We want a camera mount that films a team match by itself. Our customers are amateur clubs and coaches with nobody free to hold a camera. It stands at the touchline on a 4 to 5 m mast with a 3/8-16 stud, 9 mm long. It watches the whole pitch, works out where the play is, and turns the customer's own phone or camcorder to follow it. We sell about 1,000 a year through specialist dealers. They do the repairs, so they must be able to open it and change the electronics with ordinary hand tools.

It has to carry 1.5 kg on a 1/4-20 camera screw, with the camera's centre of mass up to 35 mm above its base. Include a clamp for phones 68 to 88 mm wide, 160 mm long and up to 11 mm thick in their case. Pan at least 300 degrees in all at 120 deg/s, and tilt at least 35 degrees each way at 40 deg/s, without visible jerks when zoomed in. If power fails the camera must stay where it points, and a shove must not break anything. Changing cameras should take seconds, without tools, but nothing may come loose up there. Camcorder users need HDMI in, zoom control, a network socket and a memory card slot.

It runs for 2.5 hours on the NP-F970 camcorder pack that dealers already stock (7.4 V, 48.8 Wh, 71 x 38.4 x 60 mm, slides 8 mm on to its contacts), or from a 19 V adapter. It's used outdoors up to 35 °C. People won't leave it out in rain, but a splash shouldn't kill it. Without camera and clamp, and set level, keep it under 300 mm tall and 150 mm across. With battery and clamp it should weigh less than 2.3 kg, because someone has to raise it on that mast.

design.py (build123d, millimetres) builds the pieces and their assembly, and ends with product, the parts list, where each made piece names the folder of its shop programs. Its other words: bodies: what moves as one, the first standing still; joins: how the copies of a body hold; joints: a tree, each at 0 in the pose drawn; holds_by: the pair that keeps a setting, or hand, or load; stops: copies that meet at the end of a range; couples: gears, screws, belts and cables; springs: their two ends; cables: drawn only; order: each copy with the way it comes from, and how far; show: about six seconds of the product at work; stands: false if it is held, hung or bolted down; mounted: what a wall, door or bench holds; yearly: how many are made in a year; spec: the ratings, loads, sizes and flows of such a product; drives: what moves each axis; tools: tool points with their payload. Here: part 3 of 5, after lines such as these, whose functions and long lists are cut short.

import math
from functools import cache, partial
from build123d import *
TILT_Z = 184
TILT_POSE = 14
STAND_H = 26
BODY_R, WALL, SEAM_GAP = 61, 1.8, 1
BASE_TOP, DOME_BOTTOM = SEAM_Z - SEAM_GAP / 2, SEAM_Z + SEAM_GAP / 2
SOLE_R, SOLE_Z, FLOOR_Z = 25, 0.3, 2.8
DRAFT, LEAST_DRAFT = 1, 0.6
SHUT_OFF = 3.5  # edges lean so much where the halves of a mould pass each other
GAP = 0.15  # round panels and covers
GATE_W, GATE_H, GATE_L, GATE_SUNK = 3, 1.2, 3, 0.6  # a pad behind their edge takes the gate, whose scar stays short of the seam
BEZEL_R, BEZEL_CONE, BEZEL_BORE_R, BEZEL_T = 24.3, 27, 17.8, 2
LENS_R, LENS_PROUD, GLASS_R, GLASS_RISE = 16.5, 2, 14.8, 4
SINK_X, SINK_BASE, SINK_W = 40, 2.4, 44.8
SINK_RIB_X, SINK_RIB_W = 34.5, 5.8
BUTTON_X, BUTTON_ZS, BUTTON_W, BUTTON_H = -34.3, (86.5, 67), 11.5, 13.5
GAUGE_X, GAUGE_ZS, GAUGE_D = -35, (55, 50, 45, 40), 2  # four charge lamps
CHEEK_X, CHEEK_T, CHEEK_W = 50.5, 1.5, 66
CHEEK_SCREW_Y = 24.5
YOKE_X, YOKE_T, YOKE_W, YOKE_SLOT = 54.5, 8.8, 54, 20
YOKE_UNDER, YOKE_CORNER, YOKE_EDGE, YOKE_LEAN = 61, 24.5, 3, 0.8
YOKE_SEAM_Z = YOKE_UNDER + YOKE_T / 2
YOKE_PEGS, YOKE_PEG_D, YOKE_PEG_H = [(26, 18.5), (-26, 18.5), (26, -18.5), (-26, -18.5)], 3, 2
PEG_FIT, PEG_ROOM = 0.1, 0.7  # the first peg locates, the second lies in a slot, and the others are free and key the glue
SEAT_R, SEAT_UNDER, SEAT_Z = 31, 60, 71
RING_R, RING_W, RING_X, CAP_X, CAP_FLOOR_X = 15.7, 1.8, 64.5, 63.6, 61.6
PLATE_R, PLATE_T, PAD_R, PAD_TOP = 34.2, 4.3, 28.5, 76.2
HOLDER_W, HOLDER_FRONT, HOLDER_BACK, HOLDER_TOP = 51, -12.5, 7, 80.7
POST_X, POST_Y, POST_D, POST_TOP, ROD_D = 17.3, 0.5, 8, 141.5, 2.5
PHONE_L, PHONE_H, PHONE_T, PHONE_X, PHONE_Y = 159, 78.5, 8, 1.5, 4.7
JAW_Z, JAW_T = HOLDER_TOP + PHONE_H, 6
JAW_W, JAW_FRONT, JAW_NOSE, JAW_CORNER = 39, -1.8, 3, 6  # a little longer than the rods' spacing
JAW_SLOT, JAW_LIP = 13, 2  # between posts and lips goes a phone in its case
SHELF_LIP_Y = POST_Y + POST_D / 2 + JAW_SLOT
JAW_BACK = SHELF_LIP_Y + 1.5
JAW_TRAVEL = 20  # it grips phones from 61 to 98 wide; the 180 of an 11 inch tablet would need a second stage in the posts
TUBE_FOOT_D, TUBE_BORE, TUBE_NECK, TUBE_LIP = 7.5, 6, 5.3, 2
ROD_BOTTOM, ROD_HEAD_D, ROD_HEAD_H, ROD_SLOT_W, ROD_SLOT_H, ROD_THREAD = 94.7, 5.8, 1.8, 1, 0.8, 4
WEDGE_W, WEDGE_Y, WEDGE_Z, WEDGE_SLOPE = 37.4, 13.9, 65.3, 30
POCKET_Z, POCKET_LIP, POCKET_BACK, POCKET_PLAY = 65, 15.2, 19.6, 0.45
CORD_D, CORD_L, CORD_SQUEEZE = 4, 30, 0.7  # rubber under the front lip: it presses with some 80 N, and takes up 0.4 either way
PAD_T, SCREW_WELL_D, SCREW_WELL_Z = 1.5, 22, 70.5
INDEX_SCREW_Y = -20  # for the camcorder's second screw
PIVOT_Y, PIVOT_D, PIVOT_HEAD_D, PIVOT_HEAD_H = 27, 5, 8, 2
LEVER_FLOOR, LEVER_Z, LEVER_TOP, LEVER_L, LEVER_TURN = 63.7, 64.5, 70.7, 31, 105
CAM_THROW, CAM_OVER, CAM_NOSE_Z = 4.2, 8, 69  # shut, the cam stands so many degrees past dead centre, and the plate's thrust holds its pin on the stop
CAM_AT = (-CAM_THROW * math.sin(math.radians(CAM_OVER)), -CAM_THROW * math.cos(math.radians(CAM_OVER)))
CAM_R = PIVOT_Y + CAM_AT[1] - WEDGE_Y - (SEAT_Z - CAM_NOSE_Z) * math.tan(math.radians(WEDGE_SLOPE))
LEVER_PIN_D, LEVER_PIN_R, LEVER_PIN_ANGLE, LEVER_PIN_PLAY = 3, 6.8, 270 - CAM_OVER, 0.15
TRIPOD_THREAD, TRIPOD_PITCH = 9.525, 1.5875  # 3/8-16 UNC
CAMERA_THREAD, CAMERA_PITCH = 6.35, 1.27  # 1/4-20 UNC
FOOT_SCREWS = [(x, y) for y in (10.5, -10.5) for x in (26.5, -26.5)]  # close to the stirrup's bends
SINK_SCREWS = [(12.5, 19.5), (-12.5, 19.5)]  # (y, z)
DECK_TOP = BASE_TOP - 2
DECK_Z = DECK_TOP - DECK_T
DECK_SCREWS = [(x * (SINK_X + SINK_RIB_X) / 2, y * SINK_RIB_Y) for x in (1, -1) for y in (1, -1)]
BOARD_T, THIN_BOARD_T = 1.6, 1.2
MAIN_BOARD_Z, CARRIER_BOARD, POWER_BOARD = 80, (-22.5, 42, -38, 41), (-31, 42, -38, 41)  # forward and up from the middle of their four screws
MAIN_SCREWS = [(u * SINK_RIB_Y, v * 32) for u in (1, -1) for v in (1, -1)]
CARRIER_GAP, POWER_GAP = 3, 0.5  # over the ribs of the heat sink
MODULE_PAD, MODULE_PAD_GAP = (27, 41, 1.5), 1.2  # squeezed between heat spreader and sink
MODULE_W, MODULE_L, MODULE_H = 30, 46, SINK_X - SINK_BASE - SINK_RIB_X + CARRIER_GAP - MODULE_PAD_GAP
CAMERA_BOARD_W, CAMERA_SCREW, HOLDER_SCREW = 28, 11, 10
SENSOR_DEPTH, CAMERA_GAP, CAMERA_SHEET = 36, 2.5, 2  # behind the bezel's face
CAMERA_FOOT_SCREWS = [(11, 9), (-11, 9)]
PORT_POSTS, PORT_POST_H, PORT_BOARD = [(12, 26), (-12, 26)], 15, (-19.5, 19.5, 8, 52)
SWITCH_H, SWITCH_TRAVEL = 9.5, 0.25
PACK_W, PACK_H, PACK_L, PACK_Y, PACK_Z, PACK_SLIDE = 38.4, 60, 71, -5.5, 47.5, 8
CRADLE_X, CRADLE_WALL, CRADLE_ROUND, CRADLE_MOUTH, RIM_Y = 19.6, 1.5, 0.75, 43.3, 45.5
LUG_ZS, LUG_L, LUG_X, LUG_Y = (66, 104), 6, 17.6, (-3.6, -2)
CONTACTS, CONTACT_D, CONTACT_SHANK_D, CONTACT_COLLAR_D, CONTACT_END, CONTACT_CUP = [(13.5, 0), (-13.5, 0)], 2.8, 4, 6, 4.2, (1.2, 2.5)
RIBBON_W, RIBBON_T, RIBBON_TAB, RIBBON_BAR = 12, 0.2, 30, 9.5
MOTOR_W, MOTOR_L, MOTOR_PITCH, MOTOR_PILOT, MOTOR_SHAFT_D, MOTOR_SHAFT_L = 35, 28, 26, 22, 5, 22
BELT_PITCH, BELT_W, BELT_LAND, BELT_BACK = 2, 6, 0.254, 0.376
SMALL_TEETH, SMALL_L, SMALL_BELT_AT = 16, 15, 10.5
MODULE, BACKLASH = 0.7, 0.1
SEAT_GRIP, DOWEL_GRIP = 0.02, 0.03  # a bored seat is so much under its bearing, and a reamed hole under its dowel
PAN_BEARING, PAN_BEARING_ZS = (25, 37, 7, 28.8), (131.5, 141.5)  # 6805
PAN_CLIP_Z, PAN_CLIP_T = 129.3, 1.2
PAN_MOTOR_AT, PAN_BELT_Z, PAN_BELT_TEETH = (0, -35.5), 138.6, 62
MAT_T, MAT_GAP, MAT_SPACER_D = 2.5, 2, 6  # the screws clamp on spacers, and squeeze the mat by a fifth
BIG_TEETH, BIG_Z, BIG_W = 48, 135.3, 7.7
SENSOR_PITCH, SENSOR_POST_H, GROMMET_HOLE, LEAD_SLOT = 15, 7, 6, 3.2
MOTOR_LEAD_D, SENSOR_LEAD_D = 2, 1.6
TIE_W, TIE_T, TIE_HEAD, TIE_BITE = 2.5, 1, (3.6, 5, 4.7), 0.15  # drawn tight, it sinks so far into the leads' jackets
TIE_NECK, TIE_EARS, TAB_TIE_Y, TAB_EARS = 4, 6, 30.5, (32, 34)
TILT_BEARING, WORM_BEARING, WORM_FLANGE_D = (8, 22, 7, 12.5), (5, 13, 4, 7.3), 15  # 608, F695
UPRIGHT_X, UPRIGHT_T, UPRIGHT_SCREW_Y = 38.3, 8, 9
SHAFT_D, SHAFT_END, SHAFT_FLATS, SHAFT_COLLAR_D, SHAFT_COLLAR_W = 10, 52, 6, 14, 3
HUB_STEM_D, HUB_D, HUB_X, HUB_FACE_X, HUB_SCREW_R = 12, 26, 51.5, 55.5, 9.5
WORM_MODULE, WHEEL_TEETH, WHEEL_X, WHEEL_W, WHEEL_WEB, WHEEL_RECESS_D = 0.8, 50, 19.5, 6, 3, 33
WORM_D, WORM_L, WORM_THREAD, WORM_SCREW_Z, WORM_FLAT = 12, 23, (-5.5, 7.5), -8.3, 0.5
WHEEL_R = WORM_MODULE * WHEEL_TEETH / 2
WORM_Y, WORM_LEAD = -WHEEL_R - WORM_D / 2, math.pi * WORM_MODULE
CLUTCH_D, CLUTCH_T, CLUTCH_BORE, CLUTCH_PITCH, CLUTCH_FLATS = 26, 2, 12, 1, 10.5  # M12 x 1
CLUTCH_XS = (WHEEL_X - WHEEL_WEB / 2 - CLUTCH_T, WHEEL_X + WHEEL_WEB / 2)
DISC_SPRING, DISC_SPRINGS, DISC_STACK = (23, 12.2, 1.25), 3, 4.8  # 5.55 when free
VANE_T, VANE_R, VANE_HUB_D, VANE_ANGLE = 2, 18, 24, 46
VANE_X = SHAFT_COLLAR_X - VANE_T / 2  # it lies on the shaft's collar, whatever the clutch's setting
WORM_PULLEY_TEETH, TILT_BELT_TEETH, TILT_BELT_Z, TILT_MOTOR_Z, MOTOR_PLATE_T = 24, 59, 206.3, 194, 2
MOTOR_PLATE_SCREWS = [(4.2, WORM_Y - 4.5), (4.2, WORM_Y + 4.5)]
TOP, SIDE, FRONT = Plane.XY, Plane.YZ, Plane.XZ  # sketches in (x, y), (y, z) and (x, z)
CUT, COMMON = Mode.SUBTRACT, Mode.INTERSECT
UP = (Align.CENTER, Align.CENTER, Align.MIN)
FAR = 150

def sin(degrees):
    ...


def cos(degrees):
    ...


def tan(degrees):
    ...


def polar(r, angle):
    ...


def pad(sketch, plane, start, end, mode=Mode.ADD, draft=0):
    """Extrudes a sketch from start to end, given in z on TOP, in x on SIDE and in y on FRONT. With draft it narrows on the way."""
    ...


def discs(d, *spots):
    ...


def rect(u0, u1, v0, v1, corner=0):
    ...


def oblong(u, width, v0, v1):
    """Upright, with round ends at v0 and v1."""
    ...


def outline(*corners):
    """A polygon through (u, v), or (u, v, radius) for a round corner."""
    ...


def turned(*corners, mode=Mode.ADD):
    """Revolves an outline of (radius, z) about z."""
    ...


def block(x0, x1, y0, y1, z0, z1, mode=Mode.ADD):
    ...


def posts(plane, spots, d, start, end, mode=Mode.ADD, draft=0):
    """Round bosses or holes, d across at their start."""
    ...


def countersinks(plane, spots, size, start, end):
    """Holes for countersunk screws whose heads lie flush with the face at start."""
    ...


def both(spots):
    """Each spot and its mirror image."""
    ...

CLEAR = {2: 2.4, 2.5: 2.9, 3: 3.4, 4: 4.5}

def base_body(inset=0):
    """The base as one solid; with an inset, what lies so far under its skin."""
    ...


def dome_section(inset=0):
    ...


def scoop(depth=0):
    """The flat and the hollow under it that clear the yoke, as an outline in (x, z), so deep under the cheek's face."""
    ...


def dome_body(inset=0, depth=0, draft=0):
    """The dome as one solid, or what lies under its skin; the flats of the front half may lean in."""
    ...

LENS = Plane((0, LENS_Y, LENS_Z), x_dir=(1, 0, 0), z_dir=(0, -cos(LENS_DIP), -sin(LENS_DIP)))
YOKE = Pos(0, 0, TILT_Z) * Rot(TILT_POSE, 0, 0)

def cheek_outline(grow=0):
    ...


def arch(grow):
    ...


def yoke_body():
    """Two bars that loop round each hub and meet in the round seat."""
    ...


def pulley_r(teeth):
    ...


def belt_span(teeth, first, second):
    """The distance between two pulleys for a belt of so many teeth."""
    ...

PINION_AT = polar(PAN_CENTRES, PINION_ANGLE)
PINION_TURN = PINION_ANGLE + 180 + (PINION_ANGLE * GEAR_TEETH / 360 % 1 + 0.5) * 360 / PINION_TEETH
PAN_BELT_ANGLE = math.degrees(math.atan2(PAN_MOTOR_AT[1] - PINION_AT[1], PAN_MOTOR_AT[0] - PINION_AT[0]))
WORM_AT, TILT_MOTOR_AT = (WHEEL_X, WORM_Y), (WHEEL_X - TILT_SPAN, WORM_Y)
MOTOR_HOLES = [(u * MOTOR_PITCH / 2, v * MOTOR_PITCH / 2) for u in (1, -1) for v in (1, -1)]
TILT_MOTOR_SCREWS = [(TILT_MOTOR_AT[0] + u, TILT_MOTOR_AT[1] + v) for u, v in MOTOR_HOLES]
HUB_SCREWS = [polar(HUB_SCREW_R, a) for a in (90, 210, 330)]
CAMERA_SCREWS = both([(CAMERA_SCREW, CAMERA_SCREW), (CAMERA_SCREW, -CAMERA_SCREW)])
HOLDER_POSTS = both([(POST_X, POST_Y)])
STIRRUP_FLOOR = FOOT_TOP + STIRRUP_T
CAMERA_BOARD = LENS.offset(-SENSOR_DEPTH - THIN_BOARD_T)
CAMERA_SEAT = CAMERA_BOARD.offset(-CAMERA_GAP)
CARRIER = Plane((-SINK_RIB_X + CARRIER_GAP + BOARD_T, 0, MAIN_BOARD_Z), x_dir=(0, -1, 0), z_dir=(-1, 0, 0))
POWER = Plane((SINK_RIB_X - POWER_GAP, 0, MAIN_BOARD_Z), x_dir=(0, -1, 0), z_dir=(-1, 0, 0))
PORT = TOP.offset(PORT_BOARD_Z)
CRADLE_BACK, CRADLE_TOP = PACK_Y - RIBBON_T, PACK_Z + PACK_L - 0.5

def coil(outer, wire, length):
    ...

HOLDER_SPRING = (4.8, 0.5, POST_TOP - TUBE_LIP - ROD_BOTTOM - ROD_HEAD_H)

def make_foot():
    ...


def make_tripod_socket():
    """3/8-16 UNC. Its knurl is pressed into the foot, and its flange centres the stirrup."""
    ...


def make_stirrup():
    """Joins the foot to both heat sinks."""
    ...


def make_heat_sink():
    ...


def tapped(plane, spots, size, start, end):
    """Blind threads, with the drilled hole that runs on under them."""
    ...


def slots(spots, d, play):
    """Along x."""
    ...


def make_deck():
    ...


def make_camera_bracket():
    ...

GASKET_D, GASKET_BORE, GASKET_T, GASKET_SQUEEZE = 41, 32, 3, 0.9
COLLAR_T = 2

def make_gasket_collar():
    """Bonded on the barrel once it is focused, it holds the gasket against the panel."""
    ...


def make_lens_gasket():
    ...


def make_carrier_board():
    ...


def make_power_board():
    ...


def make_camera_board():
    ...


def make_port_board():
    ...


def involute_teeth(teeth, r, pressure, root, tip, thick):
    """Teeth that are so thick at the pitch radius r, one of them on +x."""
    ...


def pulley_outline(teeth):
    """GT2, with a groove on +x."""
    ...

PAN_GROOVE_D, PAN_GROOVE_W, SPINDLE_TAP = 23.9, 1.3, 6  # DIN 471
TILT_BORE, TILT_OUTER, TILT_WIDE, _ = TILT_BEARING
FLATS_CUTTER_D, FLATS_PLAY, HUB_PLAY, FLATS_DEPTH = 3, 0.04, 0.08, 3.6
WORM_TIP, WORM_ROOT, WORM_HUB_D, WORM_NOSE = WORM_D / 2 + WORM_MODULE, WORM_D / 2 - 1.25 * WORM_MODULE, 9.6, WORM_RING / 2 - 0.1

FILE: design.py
def motor_plate_outline():
    x, y, w = *TILT_MOTOR_AT, MOTOR_W / 2
    edge = outline((x - w - 0.3, y - w, 4.5), (x + w, y - w, 3), (7.6, y - 8, 2), (7.6, y + 8, 2), (x + w, y + w, 3), (x - w - 0.3, y + w, 4.5))
    return edge - slots([TILT_MOTOR_AT], MOTOR_PILOT + 0.4, 1) - slots(TILT_MOTOR_SCREWS, CLEAR[3], 1) - discs(CLEAR[2.5], *MOTOR_PLATE_SCREWS)


def make_motor_plate():
    with BuildPart() as p:
        pad(motor_plate_outline(), TOP, 0, MOTOR_PLATE_T)
    return p.part


HUB_WELL_D, HUB_WELL_X = 9.5, SHAFT_END + 0.3


def make_hub():
    stem, r, start = HUB_STEM_D / 2, HUB_D / 2, UPRIGHT_X + TILT_WIDE
    with BuildPart() as p:
        turned((0, start), (stem - 0.3, start), (stem, start + 0.3), (stem, HUB_X), (r, HUB_X), (r, HUB_FACE_X - 0.4), (r - 0.4, HUB_FACE_X), (HUB_WELL_D / 2, HUB_FACE_X), (HUB_WELL_D / 2, HUB_WELL_X), (0, HUB_WELL_X))
        pad(rect(-SHAFT_FLATS / 2, SHAFT_FLATS / 2, -(TILT_BORE + FLATS_PLAY) / 2, (TILT_BORE + FLATS_PLAY) / 2), TOP, start, HUB_FACE_X, CUT)
        posts(TOP, HUB_SCREWS, 3, HUB_X, HUB_FACE_X, CUT)
    return p.part


FELT_D, FELT_T, FELT_SQUEEZE = 18, 1.5, 0.15
FELT_X = HUB_X - FELT_T + FELT_SQUEEZE


def make_felt_washer():
    with BuildPart() as p:
        pad(discs(FELT_D) - discs(HUB_STEM_D), TOP, 0, FELT_T)
    return p.part


# ======================================================================== dome
CHEEK_PEG_D, CHEEK_WELL_D, CHEEK_WELL_X, DOME_WINDOW_R, LAP = 8.4, 6, 47.9, 15, 1.5
CHEEK_SCREWS = both([(CHEEK_SCREW_Y, TILT_Z)])
CHEEK_PIP_AT, CHEEK_PIP_D = (0, TILT_Z - 8), 2.2  # the foot of its sprue, in the free room before the bearing


@cache
def cheek_seat():
    """The recess for the right cheek."""
    with BuildPart() as p:
        pad(scoop(CHEEK_T), FRONT, -FAR, FAR)
        pad(cheek_outline(GAP), SIDE, 0, FAR, COMMON)
    return p.part


def lap_outline(side, inset):
    """The inner part of the wall from the top of the crown to one cheek."""
    return (dome_section(inset) - dome_section(WALL + (0.5 if side < 0 else 0))) & rect(0, CHEEK_X - 4, TILT_Z, 2 * FAR)


def make_dome_half():
    """Front and rear are alike: a tongue on the right of the crown lies in the other half's rebate. The cheeks' pegs hold both."""
    with BuildPart() as p:
        add(dome_body())
        add(dome_body(WALL, CHEEK_T + WALL, 0.6), mode=CUT)
        turned((BODY_R - 0.7, DOME_BOTTOM), (BODY_R + 1, DOME_BOTTOM + 1.7), (BODY_R + 1, DOME_BOTTOM), mode=CUT)  # edge of the seam
        split(bisect_by=FRONT, keep=Keep.TOP)
        add([cheek_seat(), cheek_seat().mirror(SIDE)], mode=CUT)
        posts(SIDE, [(0, TILT_Z)], 2 * DOME_WINDOW_R, -FAR, FAR, CUT)
        for side in (1, -1):
            posts(SIDE, CHEEK_SCREWS[1:], CHEEK_PEG_D + 0.1, side * UPRIGHT_X, side * CHEEK_X, CUT)
        pad(lap_outline(1, WALL / 2), FRONT, 0, LAP)
        pad(lap_outline(-1, WALL / 2 - 0.1).mirror(SIDE), FRONT, 0, -LAP - 0.2, CUT)
    return p.part


def make_cheek():
    with BuildPart() as p:
        pad(scoop(CHEEK_T) - scoop(), FRONT, -FAR, FAR)
        pad(cheek_outline(), SIDE, 0, FAR, COMMON)
        add(dome_body(), mode=COMMON)
        posts(SIDE, CHEEK_SCREWS, CHEEK_PEG_D, CHEEK_X - CHEEK_T, UPRIGHT_X + UPRIGHT_T)
        posts(SIDE, [CHEEK_PIP_AT], CHEEK_PIP_D, CHEEK_X - CHEEK_T, UPRIGHT_X + UPRIGHT_T, draft=DRAFT)
        posts(SIDE, CHEEK_SCREWS, CHEEK_WELL_D, CHEEK_X, CHEEK_WELL_X, CUT)
        posts(SIDE, CHEEK_SCREWS, CLEAR[3], CHEEK_X, UPRIGHT_X, CUT)
        posts(SIDE, [(0, TILT_Z)], HUB_STEM_D + 1, CHEEK_X, UPRIGHT_X, CUT)
        posts(SIDE, [(0, TILT_Z)], FELT_D + 0.4, CHEEK_X, FELT_X, CUT)
    return p.part


# ======================================================================== yoke and quick release
PIVOT_BOSS_Z = LEVER_FLOOR - 5.5


def wedge_y(z):
    """Half the length of the plate's dovetail at a height."""
    return WEDGE_Y + (SEAT_Z - z) * tan(WEDGE_SLOPE)


def off_flank(by):
    """In (y, z): so far off the dovetail's front flank, at the place where the cord bears."""
    z = WEDGE_Z + 1.9
    return -wedge_y(z) - by * cos(WEDGE_SLOPE), z + by * sin(WEDGE_SLOPE)


CORD_AT, CORD_GROOVE_R = off_flank(CORD_D / 2 - CORD_SQUEEZE), CORD_D / 2 + 0.3


def pocket_outline(grow=0):
    """The dovetail's seat in (y, z), or with its front so far out."""
    lip_z, front = SEAT_Z - (POCKET_LIP - POCKET_PLAY - WEDGE_Y) / tan(WEDGE_SLOPE), wedge_y(WEDGE_Z + 0.5) + POCKET_PLAY
    back = POCKET_BACK + (SEAT_Z - POCKET_Z) * tan(SHUT_OFF)
    return outline((-POCKET_LIP - grow, SEAT_Z), (-POCKET_LIP - grow, lip_z + grow), (-front - grow, WEDGE_Z + 0.5 + grow), (-front - grow, POCKET_Z), (back, POCKET_Z), (POCKET_BACK, SEAT_Z))


def cord_groove(grow=0):
    """In (y, z); it opens toward the liner."""
    y, z = off_flank(CORD_D - CORD_SQUEEZE - CORD_GROOVE_R)
    return oblong(y, 2 * (CORD_GROOVE_R + grow), 0, z + CORD_GROOVE_R + grow) & rect(-FAR, FAR, YOKE_SEAM_Z, FAR)


def wedge_pocket():
    with BuildPart() as p:
        pad(pocket_outline(), SIDE, -WEDGE_W, WEDGE_W)
        pad(rect(-WEDGE_W / 2 - 0.25, WEDGE_W / 2 + 0.25, -SEAT_R, SEAT_R), TOP, POCKET_Z, SEAT_Z, COMMON, draft=DRAFT)
        pad(cord_groove(), SIDE, -CORD_L / 2 - 0.5, CORD_L / 2 + 0.5)
    return p.part


def make_seat_cord():
    with BuildPart() as p:
        Cylinder(CORD_D / 2, CORD_L)
    return p.part


def pin_track(grow=0):
    """The lever's pin runs here, and stops at both ends."""
    short = math.degrees(LEVER_PIN_PLAY / LEVER_PIN_R)
    with BuildSketch() as s:
        with BuildLine():
            track = CenterArc((0, PIVOT_Y), LEVER_PIN_R, LEVER_PIN_ANGLE + short, LEVER_TURN - 2 * short)
        SlotArc(track, LEVER_PIN_D + 2 * (LEVER_PIN_PLAY + grow))
    return s.sketch


def hub_seats(grow=0):
    """By these the yoke slides down on its hubs."""
    top, foot = (HUB_FACE_X + grow + (HUB_SCREW_R - z) * tan(LEAST_DRAFT) for z in (YOKE_W, -YOKE_W))
    with BuildPart() as p:
        pad(outline((top, YOKE_W), (-top, YOKE_W), (-foot, -YOKE_W), (foot, -YOKE_W)), FRONT, -FAR, FAR)
        pad(oblong(0, HUB_D + 0.2 + 2 * grow, -FAR, HUB_D / 2 + grow), SIDE, -FAR, FAR, COMMON)
    return p.part


@cache
def whole_yoke():
    with BuildPart() as p:
        add(yoke_body())
        posts(TOP, [(0, PIVOT_Y)], 11, LEVER_FLOOR, PIVOT_BOSS_Z, draft=DRAFT)
        add(wedge_pocket(), mode=CUT)
        with BuildSketch(TOP.offset(SEAT_Z)):  # shallow pockets beside the dovetail
            Circle(SEAT_R - 2.5)
            add(rect(-WEDGE_W / 2 - 3.3, WEDGE_W / 2 + 3.3, -POCKET_LIP - 7, FAR), mode=CUT)
            add(rect(-FAR, FAR, -POCKET_LIP - 7, -POCKET_LIP - 2), mode=CUT)
            add(rect(-FAR, FAR, WEDGE_Y, FAR), mode=CUT)
        extrude(amount=-3, mode=CUT)
        posts(TOP, [(0, PIVOT_Y)], 2 * (CAM_R + CAM_THROW) + 1, LEVER_FLOOR, SEAT_Z, CUT, draft=-DRAFT)
        pad(pin_track(), TOP, LEVER_FLOOR, TRACK_FLOOR, CUT)
        posts(TOP, [(0, PIVOT_Y)], PIVOT_D, LEVER_FLOOR, PIVOT_BOSS_Z, CUT, draft=-LEAST_DRAFT)
        add(hub_seats(), mode=CUT)
        for side in (1, -1):
            posts(SIDE, [(0, 0)], 2 * RING_R, side * CAP_FLOOR_X, side * FAR, CUT)
            countersinks(SIDE, HUB_SCREWS, 3, side * CAP_FLOOR_X, side * YOKE_X)
    return p.part


def make_yoke():
    """The outer of the two mouldings that are bonded into the yoke. The seam runs along the middle of the bars' edges."""
    with BuildPart() as p:
        add(whole_yoke())
        pad(arch(YOKE_T / 2), FRONT, -FAR, FAR, CUT)
        sockets = discs(YOKE_PEG_D + PEG_FIT, YOKE_PEGS[0]) + slots(YOKE_PEGS[1:2], YOKE_PEG_D + PEG_FIT, PEG_ROOM) + discs(YOKE_PEG_D + PEG_ROOM, *YOKE_PEGS[2:])
        pad(sockets, TOP, YOKE_SEAM_Z, YOKE_SEAM_Z + YOKE_PEG_H + 0.2, CUT)
    return p.part


def make_yoke_liner():
    with BuildPart() as p:
        add(whole_yoke())
        pad(arch(YOKE_T / 2), FRONT, -FAR, FAR, COMMON)
        posts(TOP, YOKE_PEGS, YOKE_PEG_D, YOKE_SEAM_Z, YOKE_SEAM_Z + YOKE_PEG_H, draft=3)
    return p.part


CAP_FLANGE_R, CAP_FLANGE_T, RING_GRIP = RING_R - 1, 1, 0.26


def make_hub_ring():
    bore = RING_R - RING_W
    with BuildPart() as p:
        turned((CAP_FLANGE_R + 0.05, CAP_FLOOR_X), (RING_R - 0.2, CAP_FLOOR_X), (RING_R + RING_GRIP / 2, CAP_FLOOR_X + 0.6), (RING_R + RING_GRIP / 2, RING_X - 0.5), (RING_R - 0.4, RING_X), (bore + 0.3, RING_X), (bore, RING_X - 0.4),
               (bore, CAP_FLOOR_X + CAP_FLANGE_T), (CAP_FLANGE_R + 0.05, CAP_FLOOR_X + CAP_FLANGE_T))
        block(-1.5, 1.5, -RING_R - 1, 0.8 - RING_R, RING_X - 1.3, RING_X, CUT)  # a notch underneath to prise it out
    return p.part

def make_hub_cap():
    r = RING_R - RING_W - 0.05
    with BuildPart() as p:
        turned((r - 1.3, CAP_FLOOR_X), (CAP_FLANGE_R, CAP_FLOOR_X), (CAP_FLANGE_R, CAP_FLOOR_X + CAP_FLANGE_T), (r, CAP_FLOOR_X + CAP_FLANGE_T), (r, CAP_X), (0, CAP_X), (0, CAP_X - 1.5), (r - 1.3, CAP_X - 1.5))
        block(CAP_FLANGE_R - GATE_SUNK, RING_R, -RING_R, RING_R, CAP_FLOOR_X, CAP_X, CUT)  # a flat on the flange for the gate
    return p.part


PLATE_TOP, PLATE_RIM, PLATE_CROWN_R = SEAT_Z + PLATE_T, 3.2, 31
EYE_X, EYE_D, EYE_T = 37, 5, 3  # over the slot between the yoke's bars
LOOP_D, LOOP_FRONT, LOOP_BOTTOM = 1.5, -35.5, YOKE_UNDER - 3.5


def make_plate():
    with BuildPart() as p:
        turned((0, SEAT_Z), (PLATE_R, SEAT_Z), (PLATE_R, SEAT_Z + PLATE_RIM), (PLATE_CROWN_R, PLATE_TOP), (PAD_R + 0.2, PLATE_TOP), (PAD_R + 0.2, PAD_TOP - PAD_T), (0, PAD_TOP - PAD_T))
        pad(outline((-WEDGE_Y, SEAT_Z), (-wedge_y(WEDGE_Z), WEDGE_Z), (wedge_y(WEDGE_Z), WEDGE_Z), (WEDGE_Y, SEAT_Z)), SIDE, -WEDGE_W / 2, WEDGE_W / 2)
        pad(slots([(EYE_X - 4, 0)], EYE_D + 6, 8), TOP, SEAT_Z, SEAT_Z + EYE_T)  # an eye for the safety loop and the camera's cord
        posts(TOP, [(EYE_X, 0)], EYE_D, SEAT_Z, SEAT_Z + EYE_T, CUT)
        posts(TOP, [(0, 0)], SCREW_WELL_D, WEDGE_Z, SCREW_WELL_Z, CUT)
        posts(TOP, [(0, 0)], CAMERA_THREAD, WEDGE_Z, PLATE_TOP, CUT)  # 1/4-20 UNC keeps the screw captive
        posts(TOP, [(0, INDEX_SCREW_Y)], 4, SEAT_Z, PLATE_TOP, CUT)
        pad(rect(-0.5, 0.5, -PLATE_CROWN_R - 0.5, -FAR, 0.49), TOP, SEAT_Z + PLATE_RIM - 0.3, PLATE_TOP, CUT)  # marks the front
    return p.part


def make_safety_loop():
    """Cord round the yoke's front bar and through the plate's eye. Its knot buttons through its other end."""
    d, r, top = LOOP_D, LOOP_D / 2, SEAT_Z + EYE_T + LOOP_D
    with BuildPart() as p:
        pad(rect(LOOP_FRONT - r, r, LOOP_BOTTOM, top, 3) - rect(LOOP_FRONT + r, -r, LOOP_BOTTOM + d, top - d, 1.5), SIDE, EYE_X - r, EYE_X + r)
        posts(TOP, [(EYE_X, LOOP_FRONT)], 3.5, YOKE_UNDER, YOKE_UNDER + 4)
    return p.part


PAD_HOLES = [(8, (0, 0)), (5, (0, INDEX_SCREW_Y))]


def make_plate_pad():
    with BuildPart() as p:
        pad(discs(2 * PAD_R) - [discs(d, at) for d, at in PAD_HOLES], TOP, 0, PAD_T)
    return p.part


NOSE_ANGLES, HANDLE_YS = (155, 290), (4.7, 9)


def on_cam(r, angle):
    return Vector(CAM_AT) + Vector(polar(r, angle))


def lever_outline():
    """Cam and handle about the pivot, at its top."""
    left, right, (front, back) = on_cam(CAM_R, NOSE_ANGLES[0]), on_cam(CAM_R, 0), HANDLE_YS
    corners = [(right.X, front, 2.5), (LEVER_L, front, 1.5), (LEVER_L, back, 1.5), (left.X + (back - left.Y) / tan(NOSE_ANGLES[0] - 90), back, 4)]
    with BuildSketch() as s:
        with BuildLine():
            CenterArc(CAM_AT, CAM_R, NOSE_ANGLES[0], 360 - NOSE_ANGLES[0])
            Polyline(right, *[c[:2] for c in corners], left)
        make_face()
        for u, v, radius in corners:
            fillet(s.vertices().sort_by_distance((u, v, 0))[0], radius)
    return s.sketch


def nose_r(z):
    return CAM_R + (z - CAM_NOSE_Z) * tan(WEDGE_SLOPE)


def nose_corners(r, run):
    """Where the cone begins and ends at a radius, each with a point so far out along its tangent."""
    return [(on_cam(r, angle), on_cam(r, angle) + Vector(polar(run, angle + turn))) for angle, turn in zip(NOSE_ANGLES, (-90, 90))]


def nose_outline(z):
    (left, far_left), (right, far_right) = nose_corners(nose_r(z), 2 * LEVER_L)
    with BuildSketch() as s:
        with BuildLine():
            RadiusArc(right, left, nose_r(z))
            Polyline(left, far_left, far_right, right)
        make_face()
    return s.sketch


LEVER_PIN_L, LEVER_PIN_OUT, LEVER_PIN_AT = 8, 2.3, polar(LEVER_PIN_R, LEVER_PIN_ANGLE)
TRACK_FLOOR = LEVER_Z - LEVER_PIN_OUT - 0.3


def make_lever():
    """The nose of its cam is a cone that matches the plate's dovetail, and draws the plate forward and down."""
    with BuildPart() as p:
        pad(lever_outline(), TOP, LEVER_Z, LEVER_TOP)
        loft([TOP.offset(z) * nose_outline(z) for z in (LEVER_Z, LEVER_TOP)], ruled=True, mode=COMMON)
        posts(TOP, [(0, 0)], PIVOT_D, LEVER_Z, LEVER_TOP, CUT)
        posts(TOP, [(0, 0)], PIVOT_HEAD_D + 0.4, LEVER_TOP - PIVOT_HEAD_H, LEVER_TOP, CUT)
        posts(TOP, [LEVER_PIN_AT], LEVER_PIN_D - DOWEL_GRIP, LEVER_Z, LEVER_TOP, CUT)
    return p.part


PIVOT_TOP, PIVOT_FOOT, PIVOT_KNURL_D, PIVOT_KNURL_TOP, PIVOT_SCREW_L, PIVOT_TAP = LEVER_TOP - PIVOT_HEAD_H, PIVOT_BOSS_Z - 1.5, PIVOT_D + 0.15, LEVER_FLOOR - 0.5, 4, 6


def make_pivot_post():
    """Its knurl is pressed up hot into the boss under the seat, like an insert, and carries the cam's thrust. A screw on top keeps the lever on."""
    r, knurl, head = PIVOT_D / 2 - 0.025, PIVOT_KNURL_D / 2, PIVOT_HEAD_D / 2
    with BuildPart() as p:
        turned((0, PIVOT_FOOT), (head, PIVOT_FOOT), (head, PIVOT_BOSS_Z), (knurl, PIVOT_BOSS_Z), (knurl, PIVOT_KNURL_TOP), (r, LEVER_FLOOR), (r, PIVOT_TOP - 0.2), (r - 0.2, PIVOT_TOP), (0, PIVOT_TOP))
        tapped(TOP, [(0, 0)], 3, PIVOT_TOP, PIVOT_TOP - PIVOT_TAP)
    return p.part


# ======================================================================== phone holder
HOLDER_STEPS = [(0, 77.9), (0.9, 79.4), (2.2, HOLDER_TOP)]  # inset and height
SHELF_W = 36
GRIP_L, GRIP_W, GRIP_T, GRIP_DEPTH, GRIP_Y = 34, JAW_SLOT - 1, 1, 0.8, SHELF_LIP_Y - JAW_SLOT / 2  # rubber in a groove of foot and jaw
GRIP_GROOVE = (GRIP_Y - GRIP_W / 2 - 0.1, GRIP_Y + GRIP_W / 2 + 0.1)


def holder_outline(inset):
    x, shelf = HOLDER_W / 2 - inset, SHELF_W / 2
    return outline((x, HOLDER_FRONT + inset, 2.5), (x, HOLDER_BACK - inset, 1.5), (shelf, HOLDER_BACK - inset, 2.2), (shelf, JAW_BACK, 1), (-shelf, JAW_BACK, 1), (-shelf, HOLDER_BACK - inset, 2.2),
                   (-x, HOLDER_BACK - inset, 1.5), (-x, HOLDER_FRONT + inset, 2.5))


def make_holder_foot():
    with BuildPart() as p:
        for inset, top in HOLDER_STEPS:
            pad(holder_outline(inset), TOP, PAD_TOP, top)
        pad(holder_outline(0) & rect(-FAR, FAR, SHELF_LIP_Y, FAR), TOP, HOLDER_TOP, HOLDER_TOP + JAW_LIP)
        block(-HOLDER_W, HOLDER_W, *GRIP_GROOVE, HOLDER_TOP - GRIP_DEPTH, HOLDER_TOP, CUT)
        posts(TOP, HOLDER_POSTS, TUBE_FOOT_D, PAD_TOP, HOLDER_TOP, CUT)
        posts(TOP, [(0, 0)], CAMERA_THREAD, PAD_TOP, HOLDER_TOP, CUT)  # 1/4-20 UNC
    return p.part


TUBE_STEP = ROD_BOTTOM + ROD_HEAD_H + JAW_TRAVEL  # the rod's head stops here


def make_holder_tube():
    r, foot, low = POST_D / 2, TUBE_FOOT_D / 2 + 0.015, PAD_TOP + 0.2
    with BuildPart() as p:
        turned((TUBE_BORE / 2, low), (foot - 0.2, low), (foot, low + 0.5), (foot, HOLDER_TOP), (r, HOLDER_TOP), (r, POST_TOP - 0.3), (r - 0.3, POST_TOP), (ROD_D / 2 + 0.05, POST_TOP), (ROD_D / 2 + 0.05, POST_TOP - TUBE_LIP),
               (TUBE_NECK / 2, POST_TOP - TUBE_LIP), (TUBE_NECK / 2, TUBE_STEP), (TUBE_BORE / 2, TUBE_STEP))
    return p.part


def make_holder_rod():
    """A screwdriver reaches the slot in its head up the tube."""
    with BuildPart() as p:
        posts(TOP, [(0, 0)], ROD_HEAD_D, ROD_BOTTOM, ROD_BOTTOM + ROD_HEAD_H)
        posts(TOP, [(0, 0)], ROD_D, ROD_BOTTOM, JAW_Z + ROD_THREAD)
        block(-ROD_HEAD_D, ROD_HEAD_D, -ROD_SLOT_W / 2, ROD_SLOT_W / 2, ROD_BOTTOM, ROD_BOTTOM + ROD_SLOT_H, CUT)
    return p.part


def make_holder_spring():
    return coil(*HOLDER_SPRING)


THUMB_L, THUMB_W, THUMB_DEPTH, THUMB_R = 12, 1.5, 0.5, 8  # a groove across the jaw's back


def jaw_outline():
    x = JAW_W / 2
    return outline((-x, JAW_FRONT), (x, JAW_FRONT), (x, JAW_BACK, JAW_CORNER), (-x, JAW_BACK, JAW_CORNER))


def make_grip():
    with BuildPart() as p:
        pad(rect(-GRIP_L / 2, GRIP_L / 2, -GRIP_W / 2, GRIP_W / 2, 1), TOP, 0, GRIP_T)
    return p.part


def make_jaw():
    with BuildPart() as p:
        pad(jaw_outline(), TOP, JAW_Z - JAW_LIP, JAW_Z + JAW_T)
        fillet(p.edges().group_by(Axis.Z)[-1].sort_by(Axis.Y)[0], JAW_NOSE)
        block(-JAW_W, JAW_W, JAW_FRONT, SHELF_LIP_Y, JAW_Z - JAW_LIP, JAW_Z, CUT)
        block(-JAW_W, JAW_W, *GRIP_GROOVE, JAW_Z, JAW_Z + GRIP_DEPTH, CUT)
        pad(slots([(0, JAW_BACK - THUMB_DEPTH + THUMB_R)], 2 * THUMB_R, THUMB_L), TOP, JAW_Z, JAW_Z + THUMB_W, CUT)
        posts(TOP, HOLDER_POSTS, ROD_D, JAW_Z, JAW_Z + JAW_T, CUT)
    return p.part


# ======================================================================== bought parts
PAN_HEAD = {2: (4, 1.6), 2.2: (4.2, 1.8), 2.5: (5, 2.1), 3: (5.6, 2.4), 4: (7.6, 2.2)}


def shank(d, length, tip):
    return [(0, -length), (d / 2 - min(tip, 0.4 * d), -length), (d / 2, tip - length)]


def cross_recess(d, top):
    block(-0.45 * d, 0.45 * d, -0.1 * d, 0.1 * d, top - 0.45 * d, top, CUT)
    block(-0.1 * d, 0.1 * d, -0.45 * d, 0.45 * d, top - 0.45 * d, top, CUT)


def hex_socket(d, top):
    with BuildSketch() as s:
        RegularPolygon(0.32 * d, 6, major_radius=False)
    pad(s.sketch, TOP, top, top - 0.37 * d, CUT)


@cache
def pan_screw(d, length):
    """ISO 7045; 2.2 is a thread-forming screw, and M4 a button head."""
    head, high = PAN_HEAD[d]
    with BuildPart() as p:
        turned(*shank(d, length, 0.8 * d if d == 2.2 else 0.12 * d), (d / 2, 0), (head / 2, 0), (head / 2, 0.45 * high), (0.3 * head, high), (0, high))
        (hex_socket if d == 4 else cross_recess)(d, high)
    return p.part


@cache
def flat_screw(d, length):
    """ISO 10642."""
    with BuildPart() as p:
        turned(*shank(d, length, 0.1 * d), (d / 2, -0.62 * d), (1.12 * d, 0), (0, 0))
        hex_socket(d, 0)
    return p.part


@cache
def ring(bore, outside, high):
    """Washers, sleeves, dowels, inserts and the rings of bearings."""
    with BuildPart() as p:
        pad(discs(outside) - discs(bore) if bore else discs(outside), TOP, 0, high)
    return p.part


def bearing(sizes, flange=0):
    """Its inner and its outer ring."""
    bore, outside, wide, inner = sizes
    with BuildPart() as outer:
        turned((inner / 2 + 0.05, 0.3), (outside * 0.45, 0.3), (outside * 0.45, 0), (outside / 2, 0), (outside / 2, wide), (outside * 0.45, wide), (outside * 0.45, wide - 0.3), (inner / 2 + 0.05, wide - 0.3))
        if flange:
            pad(discs(flange) - discs(outside - 0.5), TOP, 0, 1)
    return ring(bore, inner, wide), outer.part


def standoff(d, flats, high, stud=0):
    with BuildPart() as p:
        Cylinder(0.59 * flats, high, align=UP)
        chamfer(p.edges().filter_by(GeomType.CIRCLE), 0.08 * flats)
        with BuildSketch():
            RegularPolygon(flats / 2, 6, major_radius=False, rotation=30)
        extrude(amount=high, mode=COMMON)
        posts(TOP, [(0, 0)], d, high, high - 2 * d if stud else 0, CUT)
        if stud:
            posts(TOP, [(0, 0)], d, 0, -stud)
    return p.part


def cable_tie(neck):
    """Round a neck so thick, which lies behind y = 0, and the head's two leads on its face. Its tail is cut off."""
    x, (high, long, wide) = TIE_NECK / 2, TIE_HEAD
    held = outline((-x, neck), (x, neck), (x, TIE_BITE - SENSOR_LEAD_D, 0.7), (-x, TIE_BITE - MOTOR_LEAD_D, 0.9))
    with BuildPart() as p:
        with BuildSketch():
            offset(held, TIE_T)
            add(held, mode=CUT)
        extrude(amount=TIE_W / 2, both=True)
        block(-x - TIE_T - high, -x - TIE_T, neck + TIE_T - long, neck + TIE_T, -wide / 2, wide / 2)
    return p.part


def make_pivot_screw():
    head = PIVOT_HEAD_D / 2
    with BuildPart() as p:
        turned(*shank(3, PIVOT_SCREW_L, 0.35), (1.5, 0), (head, 0), (head, PIVOT_HEAD_H - 0.4), (head - 1, PIVOT_HEAD_H), (0, PIVOT_HEAD_H))
        block(-head, head, -0.4, 0.4, PIVOT_HEAD_H - 1, PIVOT_HEAD_H, CUT)
    return p.part


def make_pan_clip():
    """DIN 471, 25 x 1.2."""
    r = PAN_GROOVE_D / 2
    with BuildPart() as p:
        lugs = rect(-6.1, 6.1, 0, -2 * r) & discs(2 * r + 8.8)
        pad(discs(2 * r + 4.8, (0, 0.6)) + lugs - discs(2 * r) - rect(-2.1, 2.1, 0, -2 * r) - discs(2, (4.1, -13.8), (-4.1, -13.8)), TOP, 0, PAN_CLIP_T)
    return p.part


def e_clip(groove, outside, thick):
    """DIN 6799."""
    jaw, mouth = 0.42 * groove, 0.3 * outside
    with BuildPart() as p:
        pad(discs(outside) - discs(groove) - outline((-jaw, 0), (jaw, 0), (jaw, -0.38 * groove), (mouth, -0.57 * outside), (-mouth, -0.57 * outside), (-jaw, -0.38 * groove)), TOP, 0, thick)
    return p.part


def make_worm_wheel():
    """Throated: toward its faces the teeth rise round the worm. One tooth lies on +x."""
    with BuildPart() as p:
        for off in (-WHEEL_W / 2, 0, WHEEL_W / 2):
            rise = WORM_TIP - math.sqrt(WORM_TIP**2 - off**2)
            tip, thick = WHEEL_R + WORM_MODULE + min(rise, WORM_MODULE / 2), WORM_LEAD / 2 - BACKLASH + 2 * rise * tan(20)
            with BuildSketch(TOP.offset(WHEEL_X + off)):
                add(involute_teeth(WHEEL_TEETH, WHEEL_R, math.radians(20), WHEEL_R - 1.25 * WORM_MODULE + rise, tip, thick), rotation=math.degrees(math.asin(2 * off / WORM_D)) / WHEEL_TEETH)
        loft()
        for side in (1, -1):
            posts(TOP, [(0, 0)], WHEEL_RECESS_D, WHEEL_X + side * WHEEL_WEB / 2, WHEEL_X + side * WHEEL_W, CUT)
        posts(TOP, [(0, 0)], CLUTCH_BORE, 0, UPRIGHT_X, CUT)
    return p.part


DISC_H = DISC_STACK / DISC_SPRINGS


def make_disc_spring():
    """As fitted; its outer edge stands on z = 0."""
    outside, bore, thick = DISC_SPRING
    with BuildPart() as p:
        turned((outside / 2, 0), (outside / 2, thick), (bore / 2, DISC_H), (bore / 2, DISC_H - thick))
    return p.part


MOTOR_CAPS, MOTOR_TAP = (7, 8), 4


def motor_slice(top, bottom):
    with BuildSketch() as s:
        Rectangle(MOTOR_W, MOTOR_W)
        chamfer(s.vertices(), 4)
    pad(s.sketch, TOP, top, bottom)


def make_motor_caps():
    """The flange's face is z = 0, and the leads leave at -y."""
    with BuildPart() as p:
        motor_slice(0, -MOTOR_CAPS[0])
        motor_slice(MOTOR_CAPS[1] - MOTOR_L, -MOTOR_L)
        posts(TOP, [(0, 0)], MOTOR_PILOT, 0, 2)
        posts(TOP, [(0, 0)], MOTOR_SHAFT_D + 0.1, 2, -6, CUT)
        posts(TOP, MOTOR_HOLES, 3, 0, -MOTOR_TAP, CUT)
        block(-3, 3, -MOTOR_W / 2 - 1.5, -MOTOR_W / 2, 3.3 - MOTOR_L, 6.3 - MOTOR_L)
    return p.part


def make_motor_stator():
    with BuildPart() as p:
        motor_slice(-MOTOR_CAPS[0], MOTOR_CAPS[1] - MOTOR_L)
    return p.part


def make_motor_shaft():
    r = MOTOR_SHAFT_D / 2
    with BuildPart() as p:
        turned((0, -5.9), (r, -5.9), (r, MOTOR_SHAFT_L - 0.3), (r - 0.3, MOTOR_SHAFT_L), (0, MOTOR_SHAFT_L))
    return p.part


SET_SCREW_Z, SET_SCREW_L = 3, 3


def timing_pulley(teeth, flange):
    """The hub's end is z = 0; two set screws grip the shaft."""
    with BuildPart() as p:
        posts(TOP, [(0, 0)], 13, 0, 6)
        pad(pulley_outline(teeth), TOP, 7, SMALL_L - 1)
        for z in (6, SMALL_L - 1):
            posts(TOP, [(0, 0)], flange, z, z + 1)
        posts(TOP, [(0, 0)], MOTOR_SHAFT_D, 0, SMALL_L, CUT)
        for plane in (SIDE, FRONT):
            posts(plane, [(0, SET_SCREW_Z)], 3, 0, 7, CUT)
    return p.part


def make_set_screw():
    """ISO 4026."""
    with BuildPart() as p:
        turned(*shank(3, SET_SCREW_L, 0.35), (1.5, 0), (0, 0))
        hex_socket(2.4, 0)
    return p.part


def belt_path(teeth, first, second):
    """A function that gives the point s along the loop, clockwise from the first pulley, and h outside the pitch line."""
    r1, r2, span = pulley_r(first), pulley_r(second), belt_span(teeth, first, second)
    a = math.asin((r1 - r2) / span)
    run, wrap = span * math.cos(a), r2 * (math.pi - 2 * a)

    def point(s, h):
        s %= teeth * BELT_PITCH
        if s < run:
            return (r1 + h) * math.sin(a) + s * math.cos(a), (r1 + h) * math.cos(a) - s * math.sin(a)
        if s < run + wrap:
            t = math.pi / 2 - a - (s - run) / r2
            return span + (r2 + h) * math.cos(t), (r2 + h) * math.sin(t)
        if s < 2 * run + wrap:
            return span + (r2 + h) * math.sin(a) - (s - run - wrap) * math.cos(a), -(r2 + h) * math.cos(a) - (s - run - wrap) * math.sin(a)
        t = a - math.pi / 2 - (s - 2 * run - wrap) / r1
        return (r1 + h) * math.cos(t), (r1 + h) * math.sin(t)

    return point, (0, run, run + wrap, 2 * run + wrap, teeth * BELT_PITCH), 90 - math.degrees(a)


def belt_timing(teeth, first, second, groove):
    """With a groove of the first pulley at that angle: the place of a tooth along the belt, and the angle of a groove of the second."""
    _, marks, start = belt_path(teeth, first, second)
    phase = math.radians(start - groove) * pulley_r(first) % BELT_PITCH
    return phase, start - math.degrees((phase - marks[1]) / pulley_r(second))


def belt(teeth, first, second, groove):
    point, marks, _ = belt_path(teeth, first, second)
    phase, _ = belt_timing(teeth, first, second, groove)
    tooth = [(-0.66, -0.02), (-0.46, 0.46), (-0.2, 0.69), (0.2, 0.69), (0.46, 0.46), (0.66, -0.02)]
    with BuildPart() as p:
        with BuildSketch(TOP.offset(-BELT_W / 2)):
            with BuildLine():
                for s, to in zip(marks, marks[1:]):
                    ends = [point(v, BELT_BACK) for v in (s, (s + to) / 2, to)]
                    Line(ends[0], ends[2]) if s in marks[:3:2] else ThreePointArc(*ends)
            make_face()
            add(outline(*[point(phase + k * BELT_PITCH + u, -BELT_LAND - h) for k in range(teeth) for u, h in tooth]), mode=CUT)
        extrude(amount=BELT_W)
    return p.part


SENSOR_FOOT = 2


def make_home_sensor():
    """Its slot and its two screws lie along y."""
    with BuildPart() as p:
        pad(oblong(0, 4.6, -SENSOR_PITCH / 2 - 2.3, SENSOR_PITCH / 2 + 2.3) - discs(2.2, (0, SENSOR_PITCH / 2), (0, -SENSOR_PITCH / 2)), TOP, 0, SENSOR_FOOT)
        block(-5.3, 5.3, -3, 3, 0, 9)
        block(-1.6, 1.6, -3, 3, SENSOR_FOOT + 0.3, 9, CUT)
    return p.part


def grommet(hole, sheet, bore):
    """Slit along +y."""
    r, lip = hole / 2, 1.2
    with BuildPart() as p:
        turned((bore / 2, -lip, 0.5), (r + lip, -lip, 0.8), (r + lip, 0), (r, 0), (r, sheet), (r + lip, sheet), (r + lip, sheet + lip, 0.8), (bore / 2, sheet + lip, 0.5))
        block(-0.05, 0.05, 0, hole, -lip, sheet + lip, CUT)
    return p.part


LENS_THREAD, LENS_HOLDER_TOP = (-22, -31), -24  # M12 x 0.5


def make_lens_barrel():
    with BuildPart() as p:
        turned((0, LENS_THREAD[1]), (6, LENS_THREAD[1]), (6, LENS_THREAD[0]), (7.5, LENS_THREAD[0]), (7.5, -15), (LENS_R, -7), (LENS_R, LENS_PROUD - 0.4), (LENS_R - 0.4, LENS_PROUD), (GLASS_R, LENS_PROUD),
               (GLASS_R, 0), (0, 0))
    return p.part


def make_lens_glass():
    sphere = (GLASS_R**2 + GLASS_RISE**2) / (2 * GLASS_RISE)
    with BuildPart() as p:
        with BuildSketch(FRONT):
            with BuildLine():
                Polyline((0, LENS_PROUD + GLASS_RISE), (0, 0), (GLASS_R, 0), (GLASS_R, LENS_PROUD))
                RadiusArc((GLASS_R, LENS_PROUD), (0, LENS_PROUD + GLASS_RISE), -sphere)
            make_face()
        revolve(axis=Axis.Z)
    return p.part


def make_lens_holder():
    with BuildPart() as p:
        pad(rect(-7.5, 7.5, -7.5, 7.5, 1) + rect(-HOLDER_SCREW - 2.2, HOLDER_SCREW + 2.2, -2.2, 2.2, 2), TOP, -SENSOR_DEPTH, 5 - SENSOR_DEPTH)
        posts(TOP, [(0, 0)], 14.5, -SENSOR_DEPTH, LENS_HOLDER_TOP)
        posts(TOP, [(0, 0)], 12, -SENSOR_DEPTH, LENS_HOLDER_TOP, CUT)
        block(-6.5, 6.5, -6.5, 6.5, -SENSOR_DEPTH, 3 - SENSOR_DEPTH, CUT)
        posts(TOP, both([(HOLDER_SCREW, 0)]), 2, -SENSOR_DEPTH, 5 - SENSOR_DEPTH, CUT)
    return p.part


def make_module():
    with BuildPart() as p:
        Box(MODULE_W, MODULE_L, 1.2, align=UP)
        Box(*MODULE_PAD[:2], MODULE_H, align=UP)
    return p.part


POWER_PAD = (30, 50, SINK_X - SINK_BASE - SINK_RIB_X + POWER_GAP)  # as squeezed


def soft_pad(sizes):
    with BuildPart() as p:
        Box(*sizes, align=UP)
    return p.part


def make_switch():
    with BuildPart() as p:
        Box(6, 6, 3.5, align=UP)
        posts(TOP, [(0, 0)], 3.7, 2.2, 3.5, CUT)
        for v in (2.25, -2.25):
            block(-4.5, 4.5, v - 0.35, v + 0.35, 0, 0.3)
    return p.part


def make_switch_plunger():
    with BuildPart() as p:
        posts(TOP, [(0, 0)], 3.5, 2.7, SWITCH_H)
        chamfer(p.faces().sort_by(Axis.Z)[-1].edges(), 0.15)
    return p.part


GAUGE_PIPE_Y, GAUGE_PIPE_L = 29.8, 18


def make_gauge_pipe():
    return ring(0, GAUGE_D + 0.04, GAUGE_PIPE_L)


ANTENNA = (-45, -37, 62, 106)


def make_antenna():
    with BuildPart() as p:
        add(base_body(WALL))
        add(base_body(WALL + 0.3), mode=CUT)
        pad(rect(*ANTENNA), FRONT, -SOLE_R, -FAR, COMMON)
    return p.part


def make_battery():
    with BuildPart() as p:
        pad(outline((-PACK_W / 2, PACK_Y), (PACK_W / 2, PACK_Y), (PACK_W / 2, PACK_Y + PACK_H, 6), (-PACK_W / 2, PACK_Y + PACK_H, 6)), TOP, PACK_Z, PACK_Z + PACK_L)
        for side in (1, -1):
            for z in LUG_ZS:
                block(side * (LUG_X - 0.2), side * PACK_W, LUG_Y[0] - 0.1, LUG_Y[1] + 0.2, z - PACK_SLIDE - 0.5, z + LUG_L + 0.2, CUT)
                block(side * (LUG_X - 0.2), side * PACK_W, PACK_Y, LUG_Y[1], z - PACK_SLIDE - 0.5, z - PACK_SLIDE + LUG_L + 0.5, CUT)
        posts(TOP, CONTACTS, CONTACT_D, PACK_Z, PACK_Z + 7, CUT)
    return p.part


def make_ribbon():
    """Sewn round the cradle's top bar, it runs down behind the pack and under it. A pull on its tab lifts the pack off the pins and draws it out."""
    t, back, rear, bar = RIBBON_T, CRADLE_BACK - CRADLE_WALL, PACK_Y + PACK_H, (CRADLE_TOP - RIBBON_BAR, CRADLE_TOP + 0.02)
    with BuildPart() as p:
        pad(rect(back - t, PACK_Y, bar[0] - t, bar[1] + t) - rect(back, CRADLE_BACK, *bar), SIDE, -RIBBON_W / 2, RIBBON_W / 2)
        pad(outline((CRADLE_BACK, bar[0]), (CRADLE_BACK, PACK_Z - t), (rear + t, PACK_Z - t), (rear + t, PACK_Z + RIBBON_TAB), (rear, PACK_Z + RIBBON_TAB), (rear, PACK_Z), (PACK_Y, PACK_Z), (PACK_Y, bar[0])),
            SIDE, -RIBBON_W / 2, RIBBON_W / 2)
    return p.part


CAMERA_SCREW_TIP = PAD_TOP + 4.4


def make_camera_screw():
    """1/4-20 UNC, with its ring folded flat."""
    r, head = CAMERA_THREAD / 2, SCREW_WELL_Z - 2.5
    with BuildPart() as p:
        turned((0, head), (9.5, head), (9.5, SCREW_WELL_Z), (2.3, SCREW_WELL_Z), (2.3, PAD_TOP - 0.6), (r, PAD_TOP), (r, CAMERA_SCREW_TIP - 0.5), (r - 0.5, CAMERA_SCREW_TIP), (0, CAMERA_SCREW_TIP))
        pad((discs(18) - discs(14.5) & rect(-FAR, FAR, -1, FAR)) + rect(-8, 8, -1, 0.7), TOP, head, head - 1.7)
    return p.part


def make_phone():
    with BuildPart() as p:
        pad(rect(PHONE_X - PHONE_L / 2, PHONE_X + PHONE_L / 2, HOLDER_TOP, JAW_Z, 13), FRONT, PHONE_Y, PHONE_Y + PHONE_T)
        fillet(p.edges().filter_by(FRONT), 1)
        pad(rect(36.5, 77, 115.5, 156, 10), FRONT, PHONE_Y, PHONE_Y - 1.5)
        lenses = [(46.5, 145), (67.5, 145), (57.5, 126.5)]
        posts(FRONT, lenses, 18, PHONE_Y, PHONE_Y - 3.2)
        posts(FRONT, lenses, 14.5, PHONE_Y - 3.2, PHONE_Y - 2.8, CUT)
        posts(FRONT, [(43, 127), (71.5, 127)], 6.5, PHONE_Y - 1.5, PHONE_Y - 1.2, CUT)
    return p.part


MAST_STUD = 9


def make_mast():
    with BuildPart() as p:
        turned((0, -STAND_H), (14, -STAND_H), (14, -12), (15.3, -10.5), (15.3, -6), (27.3, -6), (27.3, -0.5), (26.8, 0), (TRIPOD_THREAD / 2, 0), (TRIPOD_THREAD / 2, MAST_STUD), (0, MAST_STUD))
        posts(TOP, [(0, 0)], 25, -STAND_H, -7, CUT)
    return p.part


# ======================================================================== assembly
def seats(plane, spots, height, way=1):
    """Places on a plane, at a height as for pad. Their z points the way that the height rises, or against it."""
    sign = -1 if plane is FRONT else 1
    return [Plane(plane.from_local_coords((u, v, sign * height)), x_dir=plane.x_dir, z_dir=plane.z_dir * sign * way).location for u, v in spots]


def on_shaft(spot, belt_z, groove):
    """A small pulley, hub up."""
    return Plane((*spot, belt_z + SMALL_BELT_AT), x_dir=(*polar(1, groove), 0), z_dir=(0, 0, -1)).location


HALF_TURN = Rot(0, 0, 180)
FLANKS = [Location(), HALF_TURN]  # right and left
TILT_ENDS = [Pos(0, 0, TILT_Z) * turn * SIDE.location for turn in FLANKS]
YOKE_ENDS = [YOKE * turn * SIDE.location for turn in FLANKS]
WORM = Pos(*WORM_AT, TILT_Z)
WORM_POSE = (90 + WHEEL_TEETH * TILT_POSE) % 360
WORM_TURN = Rot(0, 0, WORM_POSE)
WORM_ENDS = [WORM * Pos(0, 0, WORM_L / 2), WORM * Pos(0, 0, -WORM_L / 2) * Rot(180, 0, 0)]
PAN_MOTOR = Pos(*PAN_MOTOR_AT, DECK_Z - MAT_GAP) * Rot(0, 0, 90)
TILT_MOTOR = Pos(*TILT_MOTOR_AT, TILT_MOTOR_Z) * HALF_TURN
PINION = Pos(*PINION_AT) * Rot(0, 0, PINION_TURN)
PAN_SENSOR_Z = DECK_TOP + SENSOR_POST_H
PIVOT = YOKE * Pos(0, PIVOT_Y)
SWITCHES = [(-BUTTON_X, z) for z in BUTTON_ZS]
PAN_BELT, TILT_BELT = (PAN_BELT_TEETH, BIG_TEETH, SMALL_TEETH, PINION_TURN - PAN_BELT_ANGLE), (TILT_BELT_TEETH, WORM_PULLEY_TEETH, SMALL_TEETH, WORM_POSE - 180)
PULLEYS = [on_shaft(PAN_MOTOR_AT, PAN_BELT_Z, PAN_BELT_ANGLE + belt_timing(*PAN_BELT)[1]), on_shaft(TILT_MOTOR_AT, TILT_BELT_Z, 180 + belt_timing(*TILT_BELT)[1]), on_shaft(WORM_AT, TILT_BELT_Z, WORM_POSE)]
SET_SCREW_R = MOTOR_SHAFT_D / 2 + SET_SCREW_L
SET_SCREWS = [place * seat for place, flat in zip(PULLEYS, (0, 0, WORM_FLAT)) for seat in seats(SIDE, [(0, SET_SCREW_Z)], SET_SCREW_R - flat) + seats(FRONT, [(0, SET_SCREW_Z)], SET_SCREW_R)]
SET_SCREWS += [WORM * WORM_TURN * seat for seat in seats(SIDE, [(0, WORM_SCREW_Z)], SET_SCREW_R - WORM_FLAT)]
DISC_SEATS = [seat for k in range(DISC_SPRINGS) for seat in seats(TOP, [(0, 0)], CLUTCH_XS[0] - (k + k % 2) * DISC_H, -(-1) ** k)]
STOP_PIN_X = VANE_X - VANE_T

if __name__ == "__main__":
    pan_inner, pan_outer = bearing(PAN_BEARING)
    tilt_inner, tilt_outer = bearing(TILT_BEARING)
    worm_inner, worm_outer = bearing(WORM_BEARING, WORM_FLANGE_D)

    def copies(places, part):
        return [place * part for place in places]

    assembly = Compound(children=[
        # chassis
        make_foot(),  # Foot-1
        make_tripod_socket(),  # Tripod socket-1
        make_stirrup(),  # Stirrup-1
        *copies(seats(TOP, FOOT_SCREWS, STIRRUP_FLOOR), flat_screw(3, 6)),  # Foot screw
        *copies(FLANKS, make_heat_sink()),  # Heat sink
        *copies([turn * seat for turn in FLANKS for seat in seats(SIDE, SINK_SCREWS, SINK_X)], flat_screw(3, 6)),  # Sink screw
        make_deck(),  # Deck-1
        *copies(seats(TOP, DECK_SCREWS, DECK_TOP), pan_screw(3, 8)),  # Deck screw
        # fisheye
        make_camera_bracket(),  # Camera bracket-1
        *copies(seats(TOP, CAMERA_FOOT_SCREWS, STIRRUP_FLOOR + CAMERA_SHEET), pan_screw(3, 10)),  # Bracket screw
        CAMERA_BOARD.location * make_camera_board(),  # Camera board-1
        *copies(seats(CAMERA_SEAT, CAMERA_SCREWS, 0), ring(2.2, 4, CAMERA_GAP)),  # Camera spacer
        *copies(seats(CAMERA_BOARD, CAMERA_SCREWS, THIN_BOARD_T), pan_screw(2, 6)),  # Camera board screw

        LENS.location * make_lens_holder(),  # Lens holder-1
        *copies(seats(CAMERA_BOARD, both([(HOLDER_SCREW, 0)]), 0, -1), pan_screw(2, 5)),  # Lens holder screw
        LENS.location * make_lens_barrel(),  # Lens barrel-1
        LENS.location * make_lens_glass(),  # Lens glass-1
        LENS.offset(GASKET_SQUEEZE - BEZEL_T - GASKET_T - COLLAR_T).location * make_gasket_collar(),  # Gasket collar-1
        LENS.offset(GASKET_SQUEEZE - BEZEL_T - GASKET_T).location * make_lens_gasket(),  # Lens gasket-1
        # boards
        CARRIER.location * make_carrier_board(),  # Carrier board-1
        CARRIER.offset(BOARD_T).location * make_module(),  # Compute module-1
        CARRIER.offset(BOARD_T + MODULE_H + MODULE_PAD_GAP - MODULE_PAD[2]).location * soft_pad(MODULE_PAD),  # Module pad-1
        *copies(seats(CARRIER, MAIN_SCREWS, BOARD_T), ring(2.7, 5, CARRIER_GAP)),  # Carrier spacer
        *copies(seats(CARRIER, MAIN_SCREWS, 0, -1), pan_screw(2.5, 8)),  # Carrier screw
        POWER.location * make_power_board(),  # Power board-1
        *copies(seats(POWER, MAIN_SCREWS, -POWER_GAP), ring(2.7, 6, POWER_GAP)),  # Power board washer
        *copies(seats(POWER, MAIN_SCREWS, BOARD_T), pan_screw(2.5, 6)),  # Power board screw
        *copies(seats(SIDE, [(0, MAIN_BOARD_Z)], SINK_X - SINK_BASE, -1), soft_pad(POWER_PAD)),  # Power pad
        PORT.location * make_port_board(),  # Port board-1
        *copies(seats(TOP, PORT_POSTS, STIRRUP_FLOOR), standoff(3, 5.5, PORT_POST_H)),  # Port standoff
